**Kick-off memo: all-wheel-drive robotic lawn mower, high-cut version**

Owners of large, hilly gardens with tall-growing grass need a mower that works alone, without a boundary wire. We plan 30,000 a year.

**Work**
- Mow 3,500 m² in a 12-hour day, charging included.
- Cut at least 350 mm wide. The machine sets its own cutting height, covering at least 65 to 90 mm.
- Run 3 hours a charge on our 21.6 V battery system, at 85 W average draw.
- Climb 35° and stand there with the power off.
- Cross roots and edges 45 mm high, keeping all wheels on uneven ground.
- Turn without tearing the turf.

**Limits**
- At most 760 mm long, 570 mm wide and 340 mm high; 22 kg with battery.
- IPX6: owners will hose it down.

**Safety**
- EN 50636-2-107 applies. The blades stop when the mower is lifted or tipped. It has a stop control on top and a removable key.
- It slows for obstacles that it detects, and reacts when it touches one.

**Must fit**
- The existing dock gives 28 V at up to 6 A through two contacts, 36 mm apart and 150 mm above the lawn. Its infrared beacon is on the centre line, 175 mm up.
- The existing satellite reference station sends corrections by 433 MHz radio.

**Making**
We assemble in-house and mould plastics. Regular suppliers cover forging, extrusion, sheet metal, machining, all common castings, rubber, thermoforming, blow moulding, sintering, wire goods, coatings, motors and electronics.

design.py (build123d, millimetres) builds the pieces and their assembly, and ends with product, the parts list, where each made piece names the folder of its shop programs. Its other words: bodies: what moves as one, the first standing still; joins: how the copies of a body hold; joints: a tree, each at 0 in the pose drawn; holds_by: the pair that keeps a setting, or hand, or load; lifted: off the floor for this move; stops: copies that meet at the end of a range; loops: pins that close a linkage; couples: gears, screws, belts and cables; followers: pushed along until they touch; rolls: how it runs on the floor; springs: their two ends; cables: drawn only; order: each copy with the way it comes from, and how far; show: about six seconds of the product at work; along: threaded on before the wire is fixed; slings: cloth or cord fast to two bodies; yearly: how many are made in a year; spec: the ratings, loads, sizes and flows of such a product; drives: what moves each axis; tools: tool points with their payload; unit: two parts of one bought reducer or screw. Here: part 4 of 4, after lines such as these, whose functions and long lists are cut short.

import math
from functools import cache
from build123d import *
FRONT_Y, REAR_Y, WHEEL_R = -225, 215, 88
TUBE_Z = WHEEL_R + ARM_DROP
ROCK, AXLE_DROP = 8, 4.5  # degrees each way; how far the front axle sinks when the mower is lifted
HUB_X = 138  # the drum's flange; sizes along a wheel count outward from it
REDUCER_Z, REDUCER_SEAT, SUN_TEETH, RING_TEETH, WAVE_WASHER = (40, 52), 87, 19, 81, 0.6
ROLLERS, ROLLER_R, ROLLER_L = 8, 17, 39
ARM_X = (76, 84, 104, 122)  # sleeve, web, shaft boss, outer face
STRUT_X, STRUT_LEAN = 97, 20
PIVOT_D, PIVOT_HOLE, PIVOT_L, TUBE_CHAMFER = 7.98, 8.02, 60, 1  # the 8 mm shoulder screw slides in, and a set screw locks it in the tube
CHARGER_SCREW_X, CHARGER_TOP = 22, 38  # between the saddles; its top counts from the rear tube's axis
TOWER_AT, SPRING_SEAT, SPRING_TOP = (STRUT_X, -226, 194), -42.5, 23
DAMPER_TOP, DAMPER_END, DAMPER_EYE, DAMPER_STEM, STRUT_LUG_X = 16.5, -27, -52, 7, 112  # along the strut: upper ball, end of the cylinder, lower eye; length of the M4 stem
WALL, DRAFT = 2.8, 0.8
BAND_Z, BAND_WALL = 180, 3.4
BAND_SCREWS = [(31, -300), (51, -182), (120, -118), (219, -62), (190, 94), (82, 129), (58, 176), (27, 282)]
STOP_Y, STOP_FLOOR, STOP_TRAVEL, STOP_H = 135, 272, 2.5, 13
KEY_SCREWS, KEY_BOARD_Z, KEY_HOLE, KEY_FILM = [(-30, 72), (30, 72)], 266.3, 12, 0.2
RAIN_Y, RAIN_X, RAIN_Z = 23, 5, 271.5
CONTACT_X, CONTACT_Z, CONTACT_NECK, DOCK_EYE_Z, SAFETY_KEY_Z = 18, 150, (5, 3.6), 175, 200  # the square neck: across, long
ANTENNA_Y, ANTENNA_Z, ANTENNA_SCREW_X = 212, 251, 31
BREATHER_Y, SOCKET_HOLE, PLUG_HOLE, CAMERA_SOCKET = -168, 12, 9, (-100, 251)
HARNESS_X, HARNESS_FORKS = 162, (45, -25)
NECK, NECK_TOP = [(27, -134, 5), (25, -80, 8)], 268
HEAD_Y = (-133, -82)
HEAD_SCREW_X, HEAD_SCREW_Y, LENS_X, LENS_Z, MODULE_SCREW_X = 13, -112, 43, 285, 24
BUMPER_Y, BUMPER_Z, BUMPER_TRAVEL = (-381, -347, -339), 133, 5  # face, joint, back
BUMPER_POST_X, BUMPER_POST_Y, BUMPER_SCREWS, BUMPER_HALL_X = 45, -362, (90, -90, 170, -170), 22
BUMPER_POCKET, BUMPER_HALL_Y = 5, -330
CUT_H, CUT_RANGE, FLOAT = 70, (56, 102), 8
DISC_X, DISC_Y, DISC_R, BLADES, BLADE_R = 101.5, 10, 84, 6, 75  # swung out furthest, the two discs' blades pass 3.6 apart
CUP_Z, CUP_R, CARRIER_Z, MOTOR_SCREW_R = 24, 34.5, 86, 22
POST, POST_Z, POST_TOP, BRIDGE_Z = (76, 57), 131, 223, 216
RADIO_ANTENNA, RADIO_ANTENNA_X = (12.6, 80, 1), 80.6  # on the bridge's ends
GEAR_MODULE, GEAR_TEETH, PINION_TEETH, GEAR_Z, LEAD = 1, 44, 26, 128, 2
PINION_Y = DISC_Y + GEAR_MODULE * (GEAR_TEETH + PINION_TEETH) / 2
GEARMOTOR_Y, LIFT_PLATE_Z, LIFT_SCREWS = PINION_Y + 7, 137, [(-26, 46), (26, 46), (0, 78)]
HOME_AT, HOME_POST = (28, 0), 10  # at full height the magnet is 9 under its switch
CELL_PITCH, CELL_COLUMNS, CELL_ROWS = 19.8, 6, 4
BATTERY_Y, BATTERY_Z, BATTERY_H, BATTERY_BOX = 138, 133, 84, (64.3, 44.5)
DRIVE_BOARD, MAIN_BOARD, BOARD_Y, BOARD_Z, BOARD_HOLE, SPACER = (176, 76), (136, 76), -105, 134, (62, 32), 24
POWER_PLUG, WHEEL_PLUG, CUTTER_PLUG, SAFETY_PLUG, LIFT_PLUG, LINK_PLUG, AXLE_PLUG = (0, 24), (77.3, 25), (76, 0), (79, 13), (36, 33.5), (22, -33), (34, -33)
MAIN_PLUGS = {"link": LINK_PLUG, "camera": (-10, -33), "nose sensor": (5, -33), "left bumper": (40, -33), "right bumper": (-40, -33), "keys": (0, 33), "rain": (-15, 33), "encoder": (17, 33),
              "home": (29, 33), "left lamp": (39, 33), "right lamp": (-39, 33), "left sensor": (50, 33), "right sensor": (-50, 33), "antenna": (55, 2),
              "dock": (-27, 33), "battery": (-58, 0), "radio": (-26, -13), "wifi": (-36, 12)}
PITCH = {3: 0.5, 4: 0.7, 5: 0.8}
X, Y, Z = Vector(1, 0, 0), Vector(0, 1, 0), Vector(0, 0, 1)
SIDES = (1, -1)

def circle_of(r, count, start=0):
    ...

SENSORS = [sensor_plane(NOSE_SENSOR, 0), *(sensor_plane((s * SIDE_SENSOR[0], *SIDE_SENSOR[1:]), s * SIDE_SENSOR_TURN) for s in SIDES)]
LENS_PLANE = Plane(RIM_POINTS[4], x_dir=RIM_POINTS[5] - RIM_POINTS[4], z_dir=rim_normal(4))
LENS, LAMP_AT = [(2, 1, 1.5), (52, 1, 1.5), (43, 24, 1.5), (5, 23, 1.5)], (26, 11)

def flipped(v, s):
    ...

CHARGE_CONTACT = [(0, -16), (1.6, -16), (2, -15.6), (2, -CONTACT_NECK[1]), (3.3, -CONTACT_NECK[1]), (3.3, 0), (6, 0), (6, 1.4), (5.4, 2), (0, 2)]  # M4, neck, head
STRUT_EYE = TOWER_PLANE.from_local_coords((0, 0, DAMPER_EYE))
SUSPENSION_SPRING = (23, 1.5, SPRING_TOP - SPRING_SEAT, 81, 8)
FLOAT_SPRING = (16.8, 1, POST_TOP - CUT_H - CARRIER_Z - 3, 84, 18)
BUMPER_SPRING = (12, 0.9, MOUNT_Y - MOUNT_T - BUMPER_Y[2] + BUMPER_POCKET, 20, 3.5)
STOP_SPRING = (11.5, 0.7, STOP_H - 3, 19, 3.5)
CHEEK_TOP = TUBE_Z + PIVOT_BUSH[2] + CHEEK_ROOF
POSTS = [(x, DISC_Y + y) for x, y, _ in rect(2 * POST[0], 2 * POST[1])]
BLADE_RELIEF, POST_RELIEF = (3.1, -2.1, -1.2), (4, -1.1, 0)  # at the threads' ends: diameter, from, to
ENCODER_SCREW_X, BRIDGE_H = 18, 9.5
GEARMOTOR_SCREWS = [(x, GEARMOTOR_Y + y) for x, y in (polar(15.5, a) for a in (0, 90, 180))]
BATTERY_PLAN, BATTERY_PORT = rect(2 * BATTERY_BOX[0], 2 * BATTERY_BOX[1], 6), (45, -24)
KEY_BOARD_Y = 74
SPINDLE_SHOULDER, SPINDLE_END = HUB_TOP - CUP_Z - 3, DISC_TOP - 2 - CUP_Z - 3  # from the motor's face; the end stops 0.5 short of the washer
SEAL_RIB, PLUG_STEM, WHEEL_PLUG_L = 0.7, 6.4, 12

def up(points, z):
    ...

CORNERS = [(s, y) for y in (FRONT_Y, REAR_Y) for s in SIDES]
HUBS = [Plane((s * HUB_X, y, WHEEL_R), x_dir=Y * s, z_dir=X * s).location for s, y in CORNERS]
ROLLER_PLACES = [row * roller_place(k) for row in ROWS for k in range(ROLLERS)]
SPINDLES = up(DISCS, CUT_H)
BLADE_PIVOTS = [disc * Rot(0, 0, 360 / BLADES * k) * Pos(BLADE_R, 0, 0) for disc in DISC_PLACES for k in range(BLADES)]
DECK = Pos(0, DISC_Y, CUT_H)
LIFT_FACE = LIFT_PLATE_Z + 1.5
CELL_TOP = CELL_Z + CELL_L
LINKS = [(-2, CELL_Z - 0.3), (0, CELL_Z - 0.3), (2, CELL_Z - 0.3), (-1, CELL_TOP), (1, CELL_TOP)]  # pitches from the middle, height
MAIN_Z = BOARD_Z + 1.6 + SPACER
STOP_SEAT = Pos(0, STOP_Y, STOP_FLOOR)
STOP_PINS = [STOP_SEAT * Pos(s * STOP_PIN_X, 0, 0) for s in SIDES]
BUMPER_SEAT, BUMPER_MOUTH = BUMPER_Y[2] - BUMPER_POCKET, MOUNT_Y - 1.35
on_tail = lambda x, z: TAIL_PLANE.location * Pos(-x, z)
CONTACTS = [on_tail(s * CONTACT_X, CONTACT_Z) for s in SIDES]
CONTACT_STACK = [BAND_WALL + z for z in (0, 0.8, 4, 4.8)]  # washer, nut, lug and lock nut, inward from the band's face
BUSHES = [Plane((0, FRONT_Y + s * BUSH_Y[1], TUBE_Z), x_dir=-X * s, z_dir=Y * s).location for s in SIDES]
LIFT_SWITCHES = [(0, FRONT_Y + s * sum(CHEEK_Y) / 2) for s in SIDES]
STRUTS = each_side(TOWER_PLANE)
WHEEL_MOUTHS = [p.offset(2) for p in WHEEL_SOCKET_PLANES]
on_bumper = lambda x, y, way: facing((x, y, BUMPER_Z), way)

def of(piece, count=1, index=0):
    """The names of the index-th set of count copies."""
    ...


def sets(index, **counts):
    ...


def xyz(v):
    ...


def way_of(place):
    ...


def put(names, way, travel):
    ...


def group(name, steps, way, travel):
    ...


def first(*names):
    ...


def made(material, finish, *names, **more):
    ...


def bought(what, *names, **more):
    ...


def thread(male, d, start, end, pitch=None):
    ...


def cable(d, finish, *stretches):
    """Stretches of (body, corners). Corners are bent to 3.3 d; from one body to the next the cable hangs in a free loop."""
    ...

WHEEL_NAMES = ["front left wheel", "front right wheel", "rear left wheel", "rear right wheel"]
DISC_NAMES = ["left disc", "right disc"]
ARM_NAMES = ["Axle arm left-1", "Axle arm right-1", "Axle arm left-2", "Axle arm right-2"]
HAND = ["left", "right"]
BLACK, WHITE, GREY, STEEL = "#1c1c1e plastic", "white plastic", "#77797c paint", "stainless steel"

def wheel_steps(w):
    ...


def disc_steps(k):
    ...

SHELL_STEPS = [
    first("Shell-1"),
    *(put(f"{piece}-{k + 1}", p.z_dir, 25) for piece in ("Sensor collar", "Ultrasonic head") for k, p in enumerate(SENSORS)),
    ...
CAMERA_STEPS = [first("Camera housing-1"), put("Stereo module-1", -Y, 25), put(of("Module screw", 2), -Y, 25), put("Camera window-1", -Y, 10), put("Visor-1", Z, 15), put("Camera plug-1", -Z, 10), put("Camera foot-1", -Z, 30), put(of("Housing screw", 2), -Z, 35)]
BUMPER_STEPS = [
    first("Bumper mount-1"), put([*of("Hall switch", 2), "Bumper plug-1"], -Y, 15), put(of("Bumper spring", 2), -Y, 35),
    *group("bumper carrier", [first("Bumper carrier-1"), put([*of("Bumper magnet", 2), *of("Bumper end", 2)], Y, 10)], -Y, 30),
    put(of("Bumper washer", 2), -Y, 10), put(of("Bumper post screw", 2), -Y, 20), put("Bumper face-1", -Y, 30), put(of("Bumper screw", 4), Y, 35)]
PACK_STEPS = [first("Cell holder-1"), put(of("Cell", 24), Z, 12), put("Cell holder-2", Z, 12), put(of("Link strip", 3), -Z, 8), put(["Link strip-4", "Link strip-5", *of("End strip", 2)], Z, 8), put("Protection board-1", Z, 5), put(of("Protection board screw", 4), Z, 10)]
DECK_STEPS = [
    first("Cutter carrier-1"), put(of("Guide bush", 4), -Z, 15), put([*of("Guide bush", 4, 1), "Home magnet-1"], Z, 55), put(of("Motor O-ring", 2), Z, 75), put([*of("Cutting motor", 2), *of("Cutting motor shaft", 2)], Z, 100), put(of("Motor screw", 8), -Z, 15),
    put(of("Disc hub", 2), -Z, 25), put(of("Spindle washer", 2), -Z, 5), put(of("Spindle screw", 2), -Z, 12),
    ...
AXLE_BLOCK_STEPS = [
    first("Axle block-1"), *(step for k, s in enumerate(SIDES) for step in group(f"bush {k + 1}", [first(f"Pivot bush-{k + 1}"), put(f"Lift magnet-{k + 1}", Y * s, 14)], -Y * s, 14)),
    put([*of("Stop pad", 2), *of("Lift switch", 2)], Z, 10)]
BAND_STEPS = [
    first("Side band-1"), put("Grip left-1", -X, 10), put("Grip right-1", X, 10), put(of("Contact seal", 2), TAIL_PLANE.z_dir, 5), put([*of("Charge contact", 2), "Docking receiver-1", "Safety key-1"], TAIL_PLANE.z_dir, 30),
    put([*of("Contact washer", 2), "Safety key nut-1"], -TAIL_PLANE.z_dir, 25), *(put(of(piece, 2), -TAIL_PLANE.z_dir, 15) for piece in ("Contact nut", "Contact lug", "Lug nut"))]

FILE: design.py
ORDER = [
    first("Chassis-1"), put([*of("Chassis insert", 12), *of("Board insert", 4)], Z, 15), put("Gasket-1", Z, 160), put("Breather-1", -Z, 10),
    put(of("Bellows", 2), Z, 40), put(of("Clamp ring", 2), Z, 10), put(of("Ring screw", 8), Z, 10),
    put(["Guide post-1", *of("Spring post", 3)], Z, 12), put("Bearing sleeve-1", Z, 12),
    *group("cutting deck", DECK_STEPS, Z, 185), put(of("Bellows clamp", 2), -Z, 45),
    *group("lift drive", [first("Lift motor-1", "Lift motor shaft-1"), put("Lift plate-1", -Z, 15), put(of("Lift motor screw", 3), -Z, 10), put("Lift pinion-1", -Z, 14)], Z, 110), put(of("Lift plate screw", 3), Z, 20),
    put(of("Float spring", 4), Z, 100),
    *group("bridge", [first("Bridge-1"), put("Bearing sleeve-2", -Z, 12), put("Hall switch-3", -Z, 12), put(["Radio antenna-1", "Wi-Fi antenna-1"], Z, 5)], Z, 50), put(of("Bridge screw", 4), Z, 20), put(["Lift encoder-1", "Lift encoder hub-1"], Z, 12), put(of("Encoder screw", 2), Z, 15),
    *group("axle block", AXLE_BLOCK_STEPS, Z, 20), put(of("Block screw", 4), Z, 15),
    *group("side band", BAND_STEPS, Z, 160), put(of("Band screw", 2 * len(BAND_SCREWS)), Z, 170),
    *group("front tube", [first("Front tube-1"), put("Tube plug-1", X, 45), put("Tube plug-2", -X, 45)], X, 200), put("Pivot pin-1", Y, 75), put("Pivot nut-1", -Y, 12), put("Pivot set screw-1", Z, 15),
    *group("rear tube", [first("Rear tube-1"), put("Tube plug-3", X, 45), put("Tube plug-4", -X, 45)], X, 200), put(of("Saddle", 2), Z, 25), put([*of("Saddle screw", 4), *of("Crown screw", 2)], Z, 15), put("Charger-1", Z, 25), put(of("Charger screw", 2), Z, 15),
    put(["Boot-1", "Tube grommet-1"], X, 65), put(["Boot-2", "Tube grommet-2"], -X, 65), put("Socket-2", -Y, 16), *(put(f"Wheel socket-{w + 1}", p.z_dir, 16) for w, p in enumerate(WHEEL_MOUTHS)),
    put(ARM_NAMES[::2], X, 45), put(ARM_NAMES[1::2], -X, 45), put([*of("Front arm screw", 4), *of("Rear arm screw", 4)], Y, 18),
    *group("battery", [first("Battery floor-1"), *group("cell pack", PACK_STEPS, Z, 10), put("Battery box-1", Z, 90)], Z, 120), put(of("Battery screw", 4), Z, 20),
    put("Drive board-1", Z, 100), put(of("Board spacer", 4), Z, 10), put("Main board-1", Z, 80), put(of("Board screw", 4), Z, 10),
    *group("shell", SHELL_STEPS, Z, 150), put(of("Shell screw", 10), -Z, 170), *(put(f"Strut screw-{k + 1}", X * s, 22) for k, s in enumerate(SIDES)),
    *(step for w in range(4) for step in wheel_steps(w)),
    *group("camera", CAMERA_STEPS, Z, 20), put(of("Foot screw", 4), Z, 18),
    *(step for k in range(2) for step in disc_steps(k)),
    put(["Guard left-1", "Guard right-1"], -Z, 40), put(of("Guard screw", 6), -Z, 20), *group("bumper", BUMPER_STEPS, -Y, 75), put(of("Mount screw", 4), -Z, 20)]

# Metric screws carry a patch that locks and seals their threads: it isn't listed
JOINS = [
    *([f"Grip {h}-1", "Side band-1", "weld"] for h in HAND), *([f"Lens {h}-1", "Shell-1", "glue"] for h in HAND), *([n, "Side band-1", "weld"] for n in of("Boot", 2)),
    *([n, "Shell-1", "glue"] for n in (*of("Side lamp", 2), "Keypad-1")), *([n, "Shell-1", "press"] for n in (*of("Rain electrode", 2), *of("Foot insert", 4))), *([n, "Shell-1", "snap"] for n in of("Sensor collar", 3)),
    *([a, b, "press"] for a, b in zip(of("Ultrasonic head", 3), of("Sensor collar", 3))),
    *([n, "Side band-1", "press"] for n in (*of("Tube grommet", 2), "Socket-2", *of("Wheel socket", 4), "Docking receiver-1")), ["Socket-1", "Shell-1", "press"], ["Camera plug-1", "Camera housing-1", "press"], ["Bumper plug-1", "Bumper mount-1", "press"],
    *([n, tube, "press"] for k, tube in enumerate(("Front tube-1", "Rear tube-1")) for n in of("Tube plug", 2, k)), ["Breather-1", "Chassis-1", "snap"], ["Shell seal-1", "Shell-1", "glue"],

    *([n, "Stop cap-1", "press"] for n in of("Stop insert", 2)), *([a, b, "clamp"] for k in range(2) for a, b in ((f"Bellows clamp-{k + 1}", f"Bellows-{k + 1}"), (f"Bellows-{k + 1}", "Cutter carrier-1"))),
    ["Camera window-1", "Camera housing-1", "glue"], ["Visor-1", "Camera housing-1", "glue"],
    *([n, "Bumper carrier-1", "glue"] for n in of("Bumper magnet", 2)), *([n, "Bumper carrier-1", "snap"] for n in of("Bumper end", 2)), *([n, "Bumper mount-1", "glue"] for n in of("Hall switch", 2)),
    *([n, "Chassis-1", "press"] for n in (*of("Chassis insert", 12), *of("Board insert", 4), "Bearing sleeve-1")), *([a, b, "press"] for a, b in zip(of("Lift bearing outer", 2), of("Bearing sleeve", 2))),
    *([a, b, "press"] for a, b in zip(of("Lift magnet", 2), of("Pivot bush", 2))), *([n, "Axle block-1", "glue"] for n in (*of("Stop pad", 2), *of("Lift switch", 2))),
    *([f"{a}-{w}", f"{b}-{w}", how] for w in range(1, 5) for a, b, how in (
        ("Hub stator", "Hub shaft", "press"), ("Shaft grommet", "Hub shaft", "press"), ("Port grommet", "Hub shaft", "press"), ("Hub brake", "Hub stator", "press"), ("Wheel plug", "Wheel socket", "press"),
        ("Hub magnet ring", "Rotor bell", "glue"), ("Rotor bearing outer", "Rotor bell", "press"), ("Reducer sun", "Rotor bell", "press"), ("Reducer ring", "Hub drum", "press"),
        ("Inboard bearing outer", "Hub plate", "press"), ("Outboard bearing outer", "Hub drum", "press"), ("Lip seal", "Hub plate", "press"), ("Trim ring", "Wheel cover", "glue"))),
    *([a, b, "overmould"] for a, b in zip(of("Roller", 32), of("Roller core", 32))),
    *([n, "Cutter carrier-1", "press"] for n in of("Guide bush", 8)), ["Home magnet-1", "Cutter carrier-1", "glue"], *([n, "Bridge-1", "glue"] for n in ("Hall switch-3", "Radio antenna-1", "Wi-Fi antenna-1")), ["Bearing sleeve-2", "Bridge-1", "press"],
    *([n, "Lead screw-1", "press"] for n in (*of("Lift bearing inner", 2), "Lift gear-1")), ["Lift encoder hub-1", "Lead screw-1", "glue"], ["Lift pinion-1", "Lift motor shaft-1", "press"],
    *([n, f"Cutting disc-{k + 1}", "press"] for k in range(2) for n in of("Blade insert", BLADES, k)),
    ["Battery floor-1", "Battery box-1", "weld"], ["Cell holder-1", "Battery floor-1", "glue"],
    *([cell, holder, "glue"] for cell in of("Cell", 24) for holder in of("Cell holder", 2)),
    *([f"Link strip-{k + 1}", cell, "weld"] for k, (i, _) in enumerate(LINKS) for column in (i + 2, i + 3) for cell in of("Cell", CELL_ROWS, column)),
    *([f"End strip-{k + 1}", cell, "weld"] for k, column in enumerate((CELL_COLUMNS - 1, 0)) for cell in of("Cell", CELL_ROWS, column))]

hub_parts = lambda w: sets(w, Hub_shaft=1, Shaft_grommet=1, Port_grommet=1, Hub_stator=1, Hub_brake=1, Reducer_carrier=1, Wave_washer=1, Inboard_bearing_inner=1, Rotor_bearing_inner=1, Outboard_bearing_inner=1, Shaft_screw=2)
rotor_parts = lambda w: sets(w, Rotor_bell=1, Hub_magnet_ring=1, Rotor_bearing_outer=1, Reducer_sun=1, Hub_brake_disc=1)
wheel_parts = lambda w: [*sets(w, Hub_drum=1, Hub_plate=1, Reducer_ring=1, Inboard_bearing_outer=1, Outboard_bearing_outer=1, Lip_seal=1, Plate_screw=6, Wheel_cover=1, Trim_ring=1, Cover_screw=6), f"Hub O-ring-{w + 1}",
                         *(sets(w, Omni_half=2, Outer_omni_half=2, Omni_screw=8, Row_spacer=1, Roller_pin=2 * ROLLERS) if w < 2 else sets(w - 2, Rear_rim=1, Rear_tyre=1))]
hinge = lambda name, on, at, axis, **more: {"name": name, "type": "hinge", "on": on, "moves": name, "at": xyz(at), "axis": xyz(axis), **more}
slide = lambda name, on, at, axis, limits: {"name": name, "type": "slide", "on": on, "moves": name, "at": xyz(at), "axis": xyz(axis), "range": list(limits)}
LIFT_RANGE = [h - CUT_H for h in CUT_RANGE]
spring = lambda name, low, high, place, length: {"copy": name, "from": [low, xyz(place)], "to": [high, xyz(place * Pos(0, 0, length))]}


def lead(d, *corners, finish="black rubber"):
    return cable(d, finish, ("frame", corners))


def on_side(s, *corners):
    return [(s * x, y, z) for x, y, z in corners]


def to_drive_board(place, height=6, rise=22):
    """The last corner of a lead that comes down onto a socket, and its end."""
    return [(place[0], BOARD_Y + place[1], BOARD_Z + 1.6 + height + z) for z in (rise, 0)]


def to_main_board(plug, rise=20, height=6):
    x, y = MAIN_PLUGS[plug]
    return [(x, BOARD_Y + y, MAIN_Z + 1.6 + height + z) for z in (rise, 0)]


def flank(s, layer):
    """The harness round the cutting deck, from rear to front."""
    return on_side(s, (HARNESS_X, 62, 136 + 6 * layer), (HARNESS_X, -42, 136 + 6 * layer))


def wheel_leads(w):
    """From the stator through the shaft and round a loop to its plug; and from the socket in the band to the drive board."""
    (s, y), mouth = CORNERS[w], WHEEL_MOUTHS[w]
    low = lambda p: (p.X, p.Y, WHEEL_R)
    turn, far, end = behind(mouth, -9, -42, -WHEEL_PLUG_L)
    hub = [*on_side(s, (HUB_X + 17, y, WHEEL_R - 14), (HUB_X + 5.2, y, WHEEL_R), (ARM_X[0], y, WHEEL_R)), low(turn)]
    if w < 2:
        inside = [*behind(mouth, 14, 38), (s * 30, -150, 168), *to_drive_board((s * WHEEL_PLUG[0], -WHEEL_PLUG[1]), 10, 34)]
    else:
        start, bend = behind(mouth, 14, 31)
        inside = [start, bend, bend + Z * 32, *on_side(s, (66.9, 188, 166), (66.9, 140, 166), (120, 104, 140)), *flank(s, 0), (s * 125, -80, 176), *to_drive_board((s * WHEEL_PLUG[0], WHEEL_PLUG[1]), 10, 30)]
    return [cable(4.5, "black rubber", ("front axle" if w < 2 else "frame", hub), ("frame", [low(far), far, end])), lead(4.5, *inside)]


def cutter_leads(s):
    """Phases and Hall sensors, each with a loop for the lift's stroke."""
    start = lambda y: on_side(s, (DISC_X + 8, y, CUT_H + CUP_Z + 58), (DISC_X + 8, y, 177), (152, y, 177), (152, y - 30, 177))
    mouth = CUTTER_PLUG[0] + 14
    return [cable(5, "black rubber", ("deck", start(DISC_Y - 6)), ("frame", on_side(s, (140, BOARD_Y, BOARD_Z + 4.5), (mouth, BOARD_Y, BOARD_Z + 4.5)))),
            cable(2.5, "black rubber", ("deck", start(DISC_Y + 6)), ("frame", [(s * 128, BOARD_Y - s * SAFETY_PLUG[1], 163.6), *to_drive_board((s * SAFETY_PLUG[0], -s * SAFETY_PLUG[1]))]))]


def behind(plane, *depths, at=(0, 0)):
    return [plane.from_local_coords((*at, -depth)) for depth in depths]


PORT_X, PORT_Y, PACK_TOP = BATTERY_PORT[0], BATTERY_Y + BATTERY_PORT[1], BATTERY_Z + CELL_TOP + 5.1
LINK_X, LINK_Y = LINK_PLUG[0], BOARD_Y + LINK_PLUG[1]
POLES = list(zip(SIDES, ("#b3141b plastic", BLACK)))
CABLES = [
    *(c for w in range(4) for c in wheel_leads(w)), *(c for s in SIDES for c in cutter_leads(s)),
    # the pack's poles and balance taps, up to its protection board
    *(lead(d, (i * CELL_PITCH, BATTERY_Y, BATTERY_Z + z + 0.3), (i * CELL_PITCH, BATTERY_Y, PACK_TOP - 1.6), finish="copper") for d, taps in ((1.2, LINKS), (3, [(-2.5, CELL_TOP), (2.5, CELL_TOP)])) for i, z in taps),
    # battery, and the charge contacts
    *(lead(4.2, *((x + 2.2 * s, y, z) for x, y, z in ((PORT_X, PORT_Y - 2, PACK_TOP), (PORT_X, PORT_Y - 2, 242), (PORT_X, 70, 242), (PORT_X, 70, 134), (42, -12 - 2 * s, 134))),
           *((3.6 * s, y, BOARD_Z + 5.7) for y in (-36 - 2 * s, BOARD_Y + POWER_PLUG[1] + 16.5)), finish=colour) for s, colour in POLES),
    *(lead(2.5, *((p * Pos(0, y, -CONTACT_STACK[2] - 2)).position for y in (14, 34)), (5 + 3 * s, 262, 188), (5 + 3 * s, REAR_Y + 8, 188), (5 + 3 * s, REAR_Y + 8, TUBE_Z + CHARGER_TOP), finish=colour)
      for (s, colour), p in zip(POLES, CONTACTS)),
    # from the charger to the pack
    *(lead(2.5, (9 + 3 * s, REAR_Y - 10, TUBE_Z + CHARGER_TOP), (9 + 3 * s, REAR_Y - 10, 190), (PORT_X + 2 * s, 192, 230), (PORT_X + 2 * s, PORT_Y + 3.3, 230), (PORT_X + 2 * s, PORT_Y + 3.3, PACK_TOP), finish=colour)
      for s, colour in POLES),
    # the pack's data line, the docking receiver and the lift switches
    lead(2, (PORT_X - 5.3, PORT_Y + 1.5, PACK_TOP), (PORT_X - 5.3, PORT_Y + 1.5, 229), (-54, 100, 229), (-54, -70, 229), *to_main_board("battery", 30)),
    lead(2, *((on_tail(0, DOCK_EYE_Z) * Pos(0, 0, -z)).position for z in (12, 35)), (-7, 238, 180), (-45, 194, 228), (-58, 150, 231), (-58, -55, 231), *to_main_board("dock", 45)),
    *(lead(1.4, (6, y, CHEEK_TOP + 1.5), (13 + s, y, CHEEK_TOP + 3), (15 + s, -180, CHEEK_TOP + 3), (25 + s, -166, CHEEK_TOP + 3), (AXLE_PLUG[0] + s, -150, BOARD_Z + 17.6), *to_drive_board((AXLE_PLUG[0] + s, AXLE_PLUG[1]), rise=10))
      for s, (_, y) in zip((-1, 1), LIFT_SWITCHES)),
    # safety key and stop switch
    lead(3, (0, 283.3, SAFETY_KEY_Z), (0, 236, SAFETY_KEY_Z), *on_side(-1, (66.9, 192, 174), (66.9, 140, 174), (120, 104, 147)), *flank(-1, 1), (-130, BOARD_Y - SAFETY_PLUG[1], 163.6), *to_drive_board((-SAFETY_PLUG[0], -SAFETY_PLUG[1]))),
    lead(3, (0, STOP_Y, STOP_FLOOR - 18), (0, STOP_Y, 226), (95, 125, 224), (125, 100, 165), *flank(1, 1), (125, BOARD_Y + SAFETY_PLUG[1], 163.6), *to_drive_board(SAFETY_PLUG)),
    # lift motor, its encoder and the home switch
    lead(2.5, (10, GEARMOTOR_Y, LIFT_FACE + 58), (10, GEARMOTOR_Y, 210), (53, 70, 210), (53, 70, 133), (50, -32, 133), (LIFT_PLUG[0], -52, 151.6), *to_drive_board(LIFT_PLUG, rise=10)),
    lead(2.5, (7, DISC_Y - 12.2, BRIDGE_Z + 14.5), (17, -30, BRIDGE_Z + 14.5), *to_main_board("encoder", 55)),
    lead(1.5, *((HOME_AT[0], DISC_Y - y, BRIDGE_Z - z) for y, z in ((4, HOME_POST + 1.5), (9.5, HOME_POST + 1.5), (14, 3), (32, 3))), *to_main_board("home", 40)),
    # the link between the boards
    lead(2.4, (LINK_X, LINK_Y, BOARD_Z + 7.6), (LINK_X, LINK_Y, 151), (LINK_X, LINK_Y - 17, 151), (LINK_X, LINK_Y - 17, MAIN_Z + 17.6), *to_main_board("link", 10)),
    # camera, antennas, keys and rain electrodes
    *(lead(1.4, *((s * RADIO_ANTENNA_X, DISC_Y - 36, BRIDGE_Z + BRIDGE_H + z) for z in (RADIO_ANTENNA[2], 8)), (s * 60, -80, 228), *to_main_board(plug, 40, 3.2)) for s, plug in zip(SIDES, ("radio", "wifi"))),
    lead(3, (0, HEAD_Y[0] + 18, LENS_Z), (0, CAMERA_SOCKET[0], LENS_Z), (0, CAMERA_SOCKET[0], NECK_TOP + 4.5)),
    lead(4, (0, CAMERA_SOCKET[0], CAMERA_SOCKET[1] - 14), (0, CAMERA_SOCKET[0], 218), *to_main_board("camera", 30)),
    lead(1.4, (0, ANTENNA_Y - 25.4, ANTENNA_Z + 1), (0, 176, ANTENNA_Z + 1), (58, 156, 240), (58, 88, 231), (58, -70, 231), *to_main_board("antenna", 45, 1.3)),
    lead(3, (0, KEY_BOARD_Y + 9, KEY_BOARD_Z - 5.7), (0, KEY_BOARD_Y + 9, 244), *to_main_board("keys", 73)),
    *(lead(1.3, (s * RAIN_X, RAIN_Y, RAIN_Z - 9), (s * RAIN_X, RAIN_Y, 251), (-15 + s, -30, 247), *to_main_board("rain", 68 + s)) for s in SIDES),
    # ultrasonic heads, side lamps and the bumper's Hall switches
    lead(2, *behind(SENSORS[0], 10, 17), *to_main_board("nose sensor", 30)),
    *(lead(2, *behind(SENSORS[k + 1], 10, 18), (s * 94, -38, 231), (s * 84, -72, 226), *to_main_board(f"{HAND[k]} sensor", 35)) for k, s in enumerate(SIDES)),
    *(lead(1.8, *(flipped(p, s) for p in behind(LENS_PLANE, 6.8, 18, at=LAMP_AT)), (s * 165, 90, 165), *flank(s, 2), (s * 115, -70, 188), *to_main_board(f"{HAND[k]} lamp")) for k, s in enumerate(SIDES)),
    *(lead(1.4, *((s * x, BUMPER_HALL_Y - 2.3, BUMPER_Z) for x in (BUMPER_HALL_X - 4, PLUG_HOLE / 2 + SEAL_RIB - 0.05))) for s in SIDES),
    *(lead(1.4, *on_side(s, (1, BUMPER_MOUTH + 14, BUMPER_Z), (1, -300, BUMPER_Z), (4, -260, 158), (6, -150, 187)), *to_main_board(f"{HAND[k]} bumper")) for k, s in enumerate(SIDES))]

HUB_MOTOR = "frameless outer-rotor brushless motor 82 x 27, 24 V, 1.1 N m at 2 A, 20 poles, with Hall sensors"
HUB_BRAKE = "spring-applied holding brake 50 x 15, 24 V 4 W, 1.1 N m"
REDUCER = "planetary reducer 87 x 12, 81:19, 12 N m, with knurled sun and ring"
DAMPER = "oil damper 13 mm, 28 mm stroke, with spring collar and M4 ball joints"

product = {
    "name": "All-wheel-drive robotic lawn mower, high-cut version",
    "yearly": 30000,
    "pieces": {
        **made("ASA", WHITE, "Shell", "Visor", "Bumper face", "Trim ring"),
        **made("ASA", BLACK, "Wheel cover"), **made("PP", BLACK, "Grip left", "Grip right"),
        **made("PP-GF30", BLACK, "Chassis", "Side band"),
        **made("PP", "#e2470f plastic", "Guard left", "Guard right"),
        **made("PC", "#c4161c plastic", "Lens left", "Lens right"), **made("PC", "#9c1a20 plastic", "Stop cap"), **made("PC", "#2a2c30 plastic", "Camera window"),
        **made("PET", "#b4b6b8 plastic", "Keypad"),
        **made("PC-ABS V0", BLACK, "Battery box", "Battery floor", "Cell holder"),
        **made("PA6-GF30", "#2c2c2e plastic", "Bumper carrier", "Bumper mount", "Omni half", "Outer omni half", "Row spacer", "Rear rim", "Cutting disc", "Bridge"),
        **made("PA6", BLACK, "Roller core"),
        **made("acetal (POM)", WHITE, "Lift gear", "Lift pinion", "Pivot bush"),
        **made("TPE", "#8a8c8e plastic", "Bumper end"), **made("TPE", "black rubber", "Boot"),
        **made("rubber NR", "black rubber", "Roller", "Rear tyre"), **made("rubber EPDM", "black rubber", "Bellows", "Sensor collar"), **made("silicone", "black rubber", "Gasket"), **made("foam", "black rubber", "Shell seal"),
        **made("aluminium A380", GREY, "Tower left", "Tower right", "Axle arm left", "Axle arm right"),
        **made("aluminium A380", "#55575a paint", "Camera foot", "Camera housing"), **made("aluminium A380", "#26272a paint", "Hub drum", "Hub plate"),
        **made("aluminium A380", "aluminium", "Axle block", "Saddle", "Rotor bell", "Cutter carrier"), **made("aluminium 6061-T6", "aluminium", "Disc hub"),
        **made("mild steel S235", "zinc steel", "Front tube", "Rear tube"),
        **made("steel DC01", "zinc steel", "Lift plate"), **made("steel DC01", "copper", "Clamp ring"), **made("steel DC01", "steel", "Link strip", "End strip"),
        **made("stainless steel 303", STEEL, "Hub shaft"), **made("stainless steel 304", STEEL, "Rain electrode"), **made("stainless steel 420", STEEL, "Blade"),
        **made("stainless steel 304", STEEL, "Blade screw", threads=[thread(True, 4, (0, 0, BLADE_RELIEF[1]), (0, 0, -7.2))]),
        **made("stainless steel 304", STEEL, "Guide post", "Spring post", threads=[thread(True, 5, (0, 0, POST_RELIEF[1]), (0, 0, -7))]),
        **made("brass C260", "nickel", "Charge contact", threads=[thread(True, 4, (0, 0, -CONTACT_NECK[1] - PITCH[4]), (0, 0, CHARGE_CONTACT[0][1]))]),
        **made("spring steel", "#b3141b paint", "Suspension spring"), **made("stainless steel 304", STEEL, "Float spring", "Bumper spring", "Stop spring"),
        **made("FR4", "black", "Drive board", "Main board"), **made("FR4", "green", "Key board"),
        **bought("TAPPING 4.2x13", "Band screw", "Lift plate screw", "Battery screw", finish=STEEL), **bought("TAPPING 4.2x16", "Guard screw", "Mount screw", "Bumper screw", "Bumper post screw", finish=STEEL),
        **bought("TAPPING 2.9x8", "Key board screw", "Ring screw", "Encoder screw", "Protection board screw", "Antenna screw"), **bought("TAPPING 2.9x19", "Omni screw", finish=STEEL),
        **bought("thread-forming sealing screw 4.2 x 16, with an O-ring under its pan head", "Shell screw", material="stainless steel 304", finish=STEEL, threads=[thread(True, 4.2, (0, 0, 0), (0, 0, -16), -1.89)]),
        **bought("sealing screw M4 x 8, with an O-ring under its button head", "Tower screw", material="stainless steel 304", finish=STEEL, threads=[thread(True, 4, (0, 0, 0), (0, 0, -8))]),
        **bought("shoulder screw 5 x 35, M4", "Stop pin", material="stainless steel 303", finish=STEEL, threads=[thread(True, 4, (0, 0, 0), (0, 0, 5))]),
        **bought("ISO7380 M3x6", "Module screw", "Lift motor screw", "Board screw", finish=STEEL), **bought("ISO7380 M3x8", "Housing screw", "Plate screw", finish=STEEL),
        **bought("ISO7380 M4x8", "Cover screw", "Disc screw", finish=STEEL), **bought("ISO7380 M4x10", "Bridge screw", "Motor screw", "Spindle screw", finish=STEEL), **bought("ISO7380 M4x12", "Foot screw", finish=STEEL),
        **bought("ISO4762 M5x10", "Block screw", "Crown screw", "Charger screw", finish=STEEL), **bought("ISO4762 M5x12", "Saddle screw", "Front arm screw", "Rear arm screw", finish=STEEL), **bought("ISO7380 M4x20", "Strut screw", finish=STEEL),
        **bought("ISO4026 M5x10", "Shaft screw", "Pivot set screw", finish=STEEL), **bought("ISO7089 M4", "Contact washer"), **bought("ISO4032 M4", "Contact nut"), **bought("ISO10511 M4", "Lug nut"), **bought("ISO7040 M6", "Pivot nut"),
        **bought("INSERT M3x6", "Board insert"), **bought("INSERT M4x6", "Foot insert", "Blade insert", "Stop insert"), **bought("INSERT M5x7", "Chassis insert"),
        **bought("shoulder screw ISO 7379, 8 x 60, M6", "Pivot pin", material="alloy steel 42CrMo4", finish="blackened steel", threads=[thread(True, 6, (0, 0, -PIVOT_L), (0, 0, -PIVOT_L - 11), 1)]), **bought("ISO2338 5x50", "Roller pin", finish=STEEL),
        **{f"{place} bearing {ring}": {"bought": f"sealed ball bearing {size}-2RS", "material": "bearing steel 100Cr6", "finish": "steel"}
           for place, size in (("Inboard", 6002), ("Outboard", 6001), ("Rotor", 3801), ("Lift", 608)) for ring in ("inner", "outer")},
        **bought("ORING 91.4x1.5", "Hub O-ring"), **bought("ORING 54x1.5", "Motor O-ring"), **bought("ORING 5x1.5", "Stop O-ring"), **bought("DIN6799 12", "Nut clip"),
        **bought("MAGNET 4x2", "Bumper magnet"), **bought("MAGNET 4x6", "Lift magnet"), **bought("MAGNET 10x4", "Home magnet"), **bought("self-adhesive red lamp module 5 V 0.3 W", "Side lamp", finish=WHITE, grams=1),
        **bought("lithium-ion cell 18650, 3.6 V 3 Ah 15 A, steel can", "Cell", material="steel DC01", finish="#1fae5a plastic", grams=46),
        **bought("washer ISO 7093, 5.3 x 15 x 1", "Stop washer", material="stainless steel 304", finish=STEEL), **bought("washer ISO 7093, 4.3 x 12 x 1", "Bumper washer", "Spindle washer", material="stainless steel 304", finish=STEEL),
        **bought("lip seal 15 x 26 x 4, NBR", "Lip seal", material="rubber NBR", finish="black rubber", grams=3),
        **{f"{place} grommet": {"bought": f"rubber sleeve grommet {size}", "material": "rubber EPDM", "finish": "black rubber"} for place, size in (("Tube", "24 x 30"), ("Shaft", "4.3 x 6.8"), ("Port", "12.4 x 6.4, oval"))},
        **bought("rubber washer 7.2 x 12 x 1", "Contact seal", material="rubber EPDM", finish="black rubber"), **bought("rubber sleeve 21.6 x 26 x 7 for a 608", "Bearing sleeve", material="rubber NBR", finish="black rubber"),
        **bought("stepless ear clamp 73 x 5", "Bellows clamp", material="stainless steel 304", finish=STEEL), **bought("push-in membrane vent 10 mm, IP67", "Breather", material="TPE", finish=BLACK),
        **bought("sealed push-in socket 12 mm, 4 poles, 2 A", "Socket", material="TPE", finish=BLACK), **bought("sealed push-in socket 12 mm, 10 poles, 5 A, keyed", "Wheel socket", material="TPE", finish=BLACK),
        **bought("sealed plug 10 poles, 5 A, keyed", "Wheel plug", material="TPE", finish=BLACK), **bought("crimp ring terminal M4, 1.5 mm2", "Contact lug", material="copper", finish="nickel"),
        **bought("rubber plug 15.6 x 8", "Tube plug", material="rubber EPDM", finish="black rubber"), **bought("wave washer 12.2 x 17, 1.2 high when free", "Wave washer", material="spring steel", finish="steel"),
        **{f"{place} plug": {"bought": f"sealed {length} plug 9 mm, 4 poles, 2 A", "material": "TPE", "finish": BLACK} for place, length in (("Camera", "long"), ("Bumper", "short"))},
        **bought("self-adhesive rubber pad 10 x 3", "Stop pad", material="rubber EPDM", finish="black rubber"),
        **bought("spacer sleeve 8 x 12 x 14", "Stop sleeve", material="PA6", finish=WHITE),
        **bought("polymer sleeve bush 8 x 10 x 10", "Guide bush", material="acetal (POM)", finish="dark grey plastic"),
        **bought(DAMPER, "Damper stem", material="stainless steel 303", finish=STEEL, threads=[thread(True, 4, (0, 0, SPRING_TOP), (0, 0, SPRING_TOP + DAMPER_STEM))]),
        **bought(DAMPER, "Damper cylinder", material="aluminium 6061-T6", finish="aluminium"), **bought(DAMPER, "Damper rod", material="stainless steel 303", finish=STEEL),
        **bought(DAMPER, "Damper ball", material="stainless steel 303", finish=STEEL, threads=[thread(False, 4, (0, 0, STRUT_LUG_X - STRUT_X), (0, 0, 3))]),
        **bought("hexagon spacer M3 x 24, male and female", "Board spacer", material="brass C360", finish="brass", threads=[thread(True, 3, (0, 0, 0), (0, 0, -6)), thread(False, 3, (0, 0, SPACER), (0, 0, SPACER - 8))]),
        **bought(HUB_MOTOR, "Hub stator", finish="copper", grams=340), **bought(HUB_MOTOR, "Hub magnet ring", finish="steel", grams=113),
        **bought(HUB_BRAKE, "Hub brake", finish="steel", grams=110), **bought(HUB_BRAKE, "Hub brake disc", finish="dark grey plastic", grams=8),
        **bought(REDUCER, "Reducer sun", finish="steel", grams=18), **bought(REDUCER, "Reducer carrier", finish="steel", grams=190), **bought(REDUCER, "Reducer ring", finish="steel", grams=110),
        **bought("sealed brushless motor 62 x 55, 24 V 165 W, 3000 rpm, with Hall sensors", "Cutting motor", finish="aluminium", grams=560, threads=[thread(False, 4, (x, y, 0), (x, y, 8)) for x, y in circle_of(MOTOR_SCREW_R, 4, 45)]),
        **bought("sealed brushless motor 62 x 55, 24 V 165 W, 3000 rpm, with Hall sensors", "Cutting motor shaft", finish="steel", grams=28, threads=[thread(False, 4, (0, 0, SPINDLE_END), (0, 0, SPINDLE_END + 11))]),
        **bought("geared DC motor 37 mm, 24 V 6 W, 50:1, 150 rpm, 0.15 N m", "Lift motor", finish="steel", grams=190, threads=[thread(False, 3, (x, y - PINION_Y, 0), (x, y - PINION_Y, 6)) for x, y in GEARMOTOR_SCREWS]),
        **bought("geared DC motor 37 mm, 24 V 6 W, 50:1, 150 rpm, 0.15 N m", "Lift motor shaft", finish="steel", grams=4),
        **bought("lead screw Tr10x2 with machined ends and flanged nut", "Lead screw", finish="steel", grams=60), **bought("lead screw Tr10x2 with machined ends and flanged nut", "Lead nut", finish="brass", grams=25),
        **bought("magnetic pulse encoder 5 V for an 8 mm shaft", "Lift encoder", finish=BLACK, grams=9), **bought("magnetic pulse encoder 5 V for an 8 mm shaft", "Lift encoder hub", finish=BLACK, grams=3),
        **bought("sealed Hall switch 5 V, on at 18 mT, off at 12 mT", "Hall switch", finish=BLACK, grams=1), **bought("sealed ultrasonic head 40 kHz, 5 V", "Ultrasonic head", finish="#c8cacc plastic", grams=5),
        **bought("stereo camera module 5 V 5 W with vision processor and fill light", "Stereo module", finish=BLACK, grams=40),
        **bought("active RTK satellite antenna 3.3 V", "Satellite antenna", finish="#d8d8d0 plastic", grams=45),
        **bought("self-adhesive strip antenna 433 MHz with U.FL lead", "Radio antenna", finish=BLACK, grams=2), **bought("self-adhesive strip antenna 2.4 GHz with U.FL lead", "Wi-Fi antenna", finish=BLACK, grams=2),
        **bought("sealed push-in infrared receiver 12 mm, 5 V, 38 kHz", "Docking receiver", material="TPE", finish=BLACK, grams=3), **bought("sealed Hall switch 5 V, on at 9 mT, off at 5 mT", "Lift switch", finish=BLACK, grams=1),
        **bought("battery protection board 6S 50 A with balancer, thermistor, I2C gauge and one-way charge port", "Protection board", finish="green", grams=45),
        **bought("step-down lithium-ion charger, 28 V in, 25.2 V 6 A out, potted in an aluminium case with a seat for a 25 mm tube", "Charger", finish="aluminium", grams=90),
        **bought("sealed push switch 12 mm with panel seal, 24 V, two contacts that break at 1.5 mm", "Stop switch", finish=BLACK, grams=6, threads=[thread(True, 12, (0, 0, 0), (0, 0, -12), 0.75)]),
        **bought("sealed push switch 12 mm with panel seal, 24 V, two contacts that break at 1.5 mm", "Stop switch plunger", finish=BLACK, grams=1),
        **bought("panel nut M12x0.75", "Stop switch nut", material="brass C360", finish="nickel", threads=[thread(False, 12, (0, 0, -WALL), (0, 0, -WALL - 2.5), 0.75)]),
        **bought("sealed key switch 16 mm with panel seal and key, 24 V 2 A", "Safety key", finish="#e2470f plastic", grams=18, threads=[thread(True, 16, (0, 0, 0), (0, 0, -14), 1)]),
        **bought("panel nut M16x1", "Safety key nut", material="brass C360", finish="nickel", threads=[thread(False, 16, (0, 0, -BAND_WALL), (0, 0, -BAND_WALL - 3), 1)]),
    },
    "bodies": {
        "frame": ["Chassis-1"],
        "axle drop": ["Pivot bush-1", "Lift magnet-1"], "front bush": ["Pivot bush-2", "Lift magnet-2"],
        "front axle": ["Front tube-1", "Pivot pin-1", "Pivot nut-1", "Pivot set screw-1", *ARM_NAMES[:2], *sets(0, Tube_plug=2, Front_arm_screw=4, Damper_ball=2, Strut_screw=2), *hub_parts(0), *hub_parts(1)],
        **{f"{hand} damper": of("Damper cylinder", 1, k) for k, hand in enumerate(HAND)}, **{f"{hand} damper rod": of("Damper rod", 1, k) for k, hand in enumerate(HAND)},
        **{f"{name} rotor": rotor_parts(w) for w, name in enumerate(WHEEL_NAMES)},
        **{name: wheel_parts(w) for w, name in enumerate(WHEEL_NAMES)},
        **{f"roller {k + 1}": sets(k, Roller=1, Roller_core=1) for k in range(len(ROLLER_PLACES))},
        "lift": ["Lead nut-1", "Nut clip-1"],
        "lift screw": ["Lead screw-1", "Lift gear-1", "Stop sleeve-1", "Lift encoder hub-1", *of("Lift bearing inner", 2)],
        "lift motor": ["Lift motor shaft-1", "Lift pinion-1"],
        "deck": ["Cutter carrier-1", "Home magnet-1", *of("Motor O-ring", 2), *sets(0, Guide_bush=8, Cutting_motor=2, Motor_screw=8, Bellows=2, Bellows_clamp=2)],
        **{name: sets(k, Cutting_motor_shaft=1, Disc_hub=1, Spindle_washer=1, Spindle_screw=1, Cutting_disc=1, Disc_screw=3, Blade_insert=BLADES, Blade_screw=BLADES) for k, name in enumerate(DISC_NAMES)},
        **{f"blade {k + 1}": of("Blade", 1, k) for k in range(2 * BLADES)},
        "bumper": sets(0, Bumper_carrier=1, Bumper_face=1, Bumper_screw=4, Bumper_end=2, Bumper_magnet=2),
        "stop button": sets(0, Stop_cap=1, Stop_insert=2, Stop_pin=2),
        "stop plunger": ["Stop switch plunger-1"],
    },
    "joins": JOINS,
    "joints": [
        # The mower's weight holds the pivot's bushes at the top of their slots; lifted, the axle sinks and takes their magnets from the lift switches
        {**slide("axle drop", "frame", (0, FRONT_Y, TUBE_Z), -Z, (0, AXLE_DROP)), "holds_by": "load", "lifted": True},
        {**hinge("front bush", "frame", BUSHES[1], -Z), "type": "slide"},
        hinge("front axle", "axle drop", (0, FRONT_Y, TUBE_Z), Y, range=[-ROCK, ROCK], lifted=True),
        *({**hinge(f"{hand} damper", "frame", p * Pos(0, 0, DAMPER_TOP), way_of(p)), "type": "ball"} for hand, p in zip(HAND, STRUTS)),
        *({**hinge(f"{hand} damper rod", f"{hand} damper", p * Pos(0, 0, DAMPER_END), way_of(p)), "type": "slide"} for hand, p in zip(HAND, STRUTS)),
        *(hinge(name + part, "front axle" if w < 2 else "frame", HUBS[w], X) for w, name in enumerate(WHEEL_NAMES) for part in ("", " rotor")),
        *(hinge(f"roller {k + 1}", WHEEL_NAMES[k // (2 * ROLLERS)], p, way_of(p)) for k, p in enumerate(ROLLER_PLACES)),
        slide("lift", "frame", DECK * Pos(0, 0, CARRIER_Z), Z, LIFT_RANGE),
        hinge("lift screw", "frame", (0, DISC_Y, GEAR_Z), Z), hinge("lift motor", "frame", (0, PINION_Y, GEAR_Z), Z),
        slide("deck", "lift", DECK * Pos(0, 0, CARRIER_Z), Z, (0, FLOAT)),
        *(hinge(name, "deck", p * Pos(0, 0, CUP_Z), Z) for name, p in zip(DISC_NAMES, SPINDLES)),
        *(hinge(f"blade {k + 1}", DISC_NAMES[k // BLADES], p, Z) for k, p in enumerate(BLADE_PIVOTS)),
        slide("bumper", "frame", (0, BUMPER_Y[1], BUMPER_Z), Y, (0, BUMPER_TRAVEL)),
        *(slide(name, "frame", STOP_SEAT, -Z, (0, STOP_TRAVEL)) for name in ("stop button", "stop plunger"))],
    "loops": [
        {"between": ["front bush", "front axle"], "at": xyz(BUSHES[1]), "axis": xyz(Y)},
        *({"between": [f"{hand} damper rod", "front axle"], "at": xyz(flipped(STRUT_EYE, s)), "axis": xyz(X), "type": "ball"} for hand, s in zip(HAND, SIDES))],
    "followers": [{"joint": "stop plunger", "between": ["Stop switch plunger-1", "Stop cap-1"], "toward": -1}],
    "stops": [
        *({"joint": "axle drop", "at": end, "between": ["Pivot bush-1", "Axle block-1"]} for end in (0, AXLE_DROP)),
        {"joint": "front axle", "at": ROCK, "between": ["Front tube-1", "Stop pad-1"]}, {"joint": "front axle", "at": -ROCK, "between": ["Front tube-1", "Stop pad-2"]},
        {"joint": "lift", "at": LIFT_RANGE[0], "between": ["Lead nut-1", "Lift gear-1"]}, {"joint": "lift", "at": LIFT_RANGE[1], "between": ["Lead nut-1", "Stop sleeve-1"]},
        {"joint": "deck", "at": 0, "between": ["Cutter carrier-1", "Lead nut-1"]}, {"joint": "deck", "at": FLOAT, "between": ["Cutter carrier-1", "Nut clip-1"]},
        {"joint": "bumper", "at": 0, "between": ["Bumper carrier-1", "Bumper washer-1"]}, {"joint": "bumper", "at": BUMPER_TRAVEL, "between": ["Bumper carrier-1", "Bumper mount-1"]},
        {"joint": "stop button", "at": 0, "between": ["Stop pin-1", "Shell-1"]}, {"joint": "stop button", "at": STOP_TRAVEL, "between": ["Stop cap-1", "Shell-1"]}],

    "couples": [
        *({"follows": f"{name} rotor", "drive": name, "ratio": -RING_TEETH / SUN_TEETH, "between": sets(w, Reducer_sun=1, Reducer_ring=1), "unit": True} for w, name in enumerate(WHEEL_NAMES)),
        {"follows": "lift screw", "drive": "lift", "ratio": -360 / LEAD, "between": ["Lead screw-1", "Lead nut-1"], "unit": True},
        {"follows": "lift motor", "drive": "lift screw", "ratio": -GEAR_TEETH / PINION_TEETH, "between": ["Lift pinion-1", "Lift gear-1"]}],
    "drives": [
        *({"joint": name, "by": sets(w, Hub_stator=1, Hub_magnet_ring=1), "rated": 4.5, "peak": 9, "speed": 390, "brake": True} for w, name in enumerate(WHEEL_NAMES)),
        *({"joint": name, "by": sets(k, Cutting_motor=1, Cutting_motor_shaft=1), "rated": 0.5, "peak": 0.9, "speed": 18000, "brake": False} for k, name in enumerate(DISC_NAMES)),
        {"joint": "lift", "by": ["Lift motor-1", "Lift motor shaft-1"], "rated": 200, "peak": 400, "speed": 3, "brake": False}],
    "tools": [{"on": f"Cutting disc-{k + 1}", "at": xyz(p), "payload_kg": 0} for k, p in enumerate(SPINDLES)],
    "rolls": {"along": [0, -1, 0], "wheels": [*([WHEEL_NAMES[w], *of("Roller", 2 * ROLLERS, w)] for w in range(2)), *([WHEEL_NAMES[w + 2], f"Rear tyre-{w + 1}"] for w in range(2))]},
    "springs": [
        *(spring(f"Suspension spring-{k + 1}", f"{HAND[k]} damper rod", "frame", p * Pos(0, 0, SPRING_SEAT), SUSPENSION_SPRING[2]) for k, p in enumerate(STRUTS)),
        *(spring(f"Float spring-{k + 1}", "deck", "frame", p, FLOAT_SPRING[2]) for k, p in enumerate(up(POSTS, CUT_H + CARRIER_Z + 3))),
        *(spring(f"Bumper spring-{k + 1}", "bumper", "frame", on_bumper(s * BUMPER_POST_X, BUMPER_SEAT, Y), BUMPER_SPRING[2]) for k, s in enumerate(SIDES)),
        *(spring(f"Stop spring-{k + 1}", "frame", "stop button", p * Pos(0, 0, 1), STOP_SPRING[2]) for k, p in enumerate(STOP_PINS))],
    "slings": [*([n, "frame", "deck"] for n in of("Bellows", 2)), *([n, "frame", "front axle"] for n in of("Boot", 2))],
    # Rails
    #   BAT    battery 6S4P, 60 A, through its 50 A protection board, 21.6 V (25.2 full); two leads of 4 mm2 to the XT60 plug. The two tail contacts feed the charger on the rear tube, which gives the pack 6 A and stops at 25.2 V.
    #   VM     BAT behind a 40 A fuse and the 40 A relay: 26 A rated, 47 A for seconds with every drive at its limit; a TVS clamps what the motors feed back.
    #          The relay's coil lies in series with the safety key, the stop switch and a latch. STOP clears the latch, and only a new start sets it.
    #          With the relay open, 112 ohms from KEYED keep the drivers alive to brake: 0.2 A, too little to turn a motor.
    #   KEYED  BAT behind its own 2 A fuse and the safety key, which is the main switch: relay coil and the step-down converter.
    #   +5V    TPS5430, 3 A: Hall sensors, the gate of the brakes' switch, and by the link the main board with camera, ultrasonic heads, docking receiver, lamps and encoder.
    #   +3V3   an AMS1117 on each board, 0.8 A: controllers, latch, tilt sensor, receiver, radios, keys.
    # Loads and inputs
    #   Wheel motors   an MCT8316Z each, 2 A rated, 4 A peak; phases, Hall sensors and brake in one 4.5 mm lead, by a sealed plug in the band, to a Micro-Fit plug.
    #                  The controller counts all three Hall lines: 2.2 mm a step, with its direction.
    #   Wheel brakes   0.17 A each from VM through one MOSFET behind the latch. Without current their springs hold 4.7 N m a wheel.
    #   Cutting motors an AMT49413 with six MOSFETs each, 8.5 A rated, 15 A peak, their current read by the controller; 5 mm phase lead to an MR30 plug,
    #                  2.5 mm Hall lead to a PH plug. A cleared latch shorts their phases, and so can the controller, apart from the wheels.
    #   Lift motor     DRV8871, 0.25 A rated, limited to 0.5 A; 2.5 mm lead. Its screw locks itself. Encoder and home switch go to the main board.
    #   Stop switch    one contact in the relay's coil line, the other to the latch and the drive controller; 3 mm lead, as the safety key has.
    #   Lift switches  two, each with a 1.4 mm lead to the drive controller, which stops the discs when the front axle sinks. The main board's tilt sensor does so when it is tipped.
    #   Coded plugs    A stop switch, B lift switches, C safety key, D lift motor: each fits only its own socket on the drive board.
    #   Bumper switches, ultrasonic heads, docking receiver, the pack's gauge, rain electrodes, key board, camera and the three antennas each have a lead to their own socket on the main board.
    # Wheels, camera and bumper plug in from outside. The shell's leads have 150 mm of service loop, and are drawn taut
    "cables": CABLES,
    "order": ORDER,
    "show": [
        {"move": {"lift": LIFT_RANGE[1]}, "seconds": 1},
        {"move": {"lift": LIFT_RANGE[0], "left disc": 720, "right disc": -720}, "seconds": 1.2},
        {"move": {"roll": 700, "left disc": 3600, "right disc": -3600}, "seconds": 2.5, "steady": True},
        {"move": {"bumper": BUMPER_TRAVEL}, "seconds": 0.3},
        {"move": {"roll": 400, "bumper": 0, "lift": 0, "left disc": 4320, "right disc": -4320}, "seconds": 1},
        {"move": {"stop button": STOP_TRAVEL}, "seconds": 0.3}],
    "spec": {"size": [513, 690, 303], "grams": 19200, "volts": 21.6, "watts": 85, "run_hours": 3, "ip": 46},
}
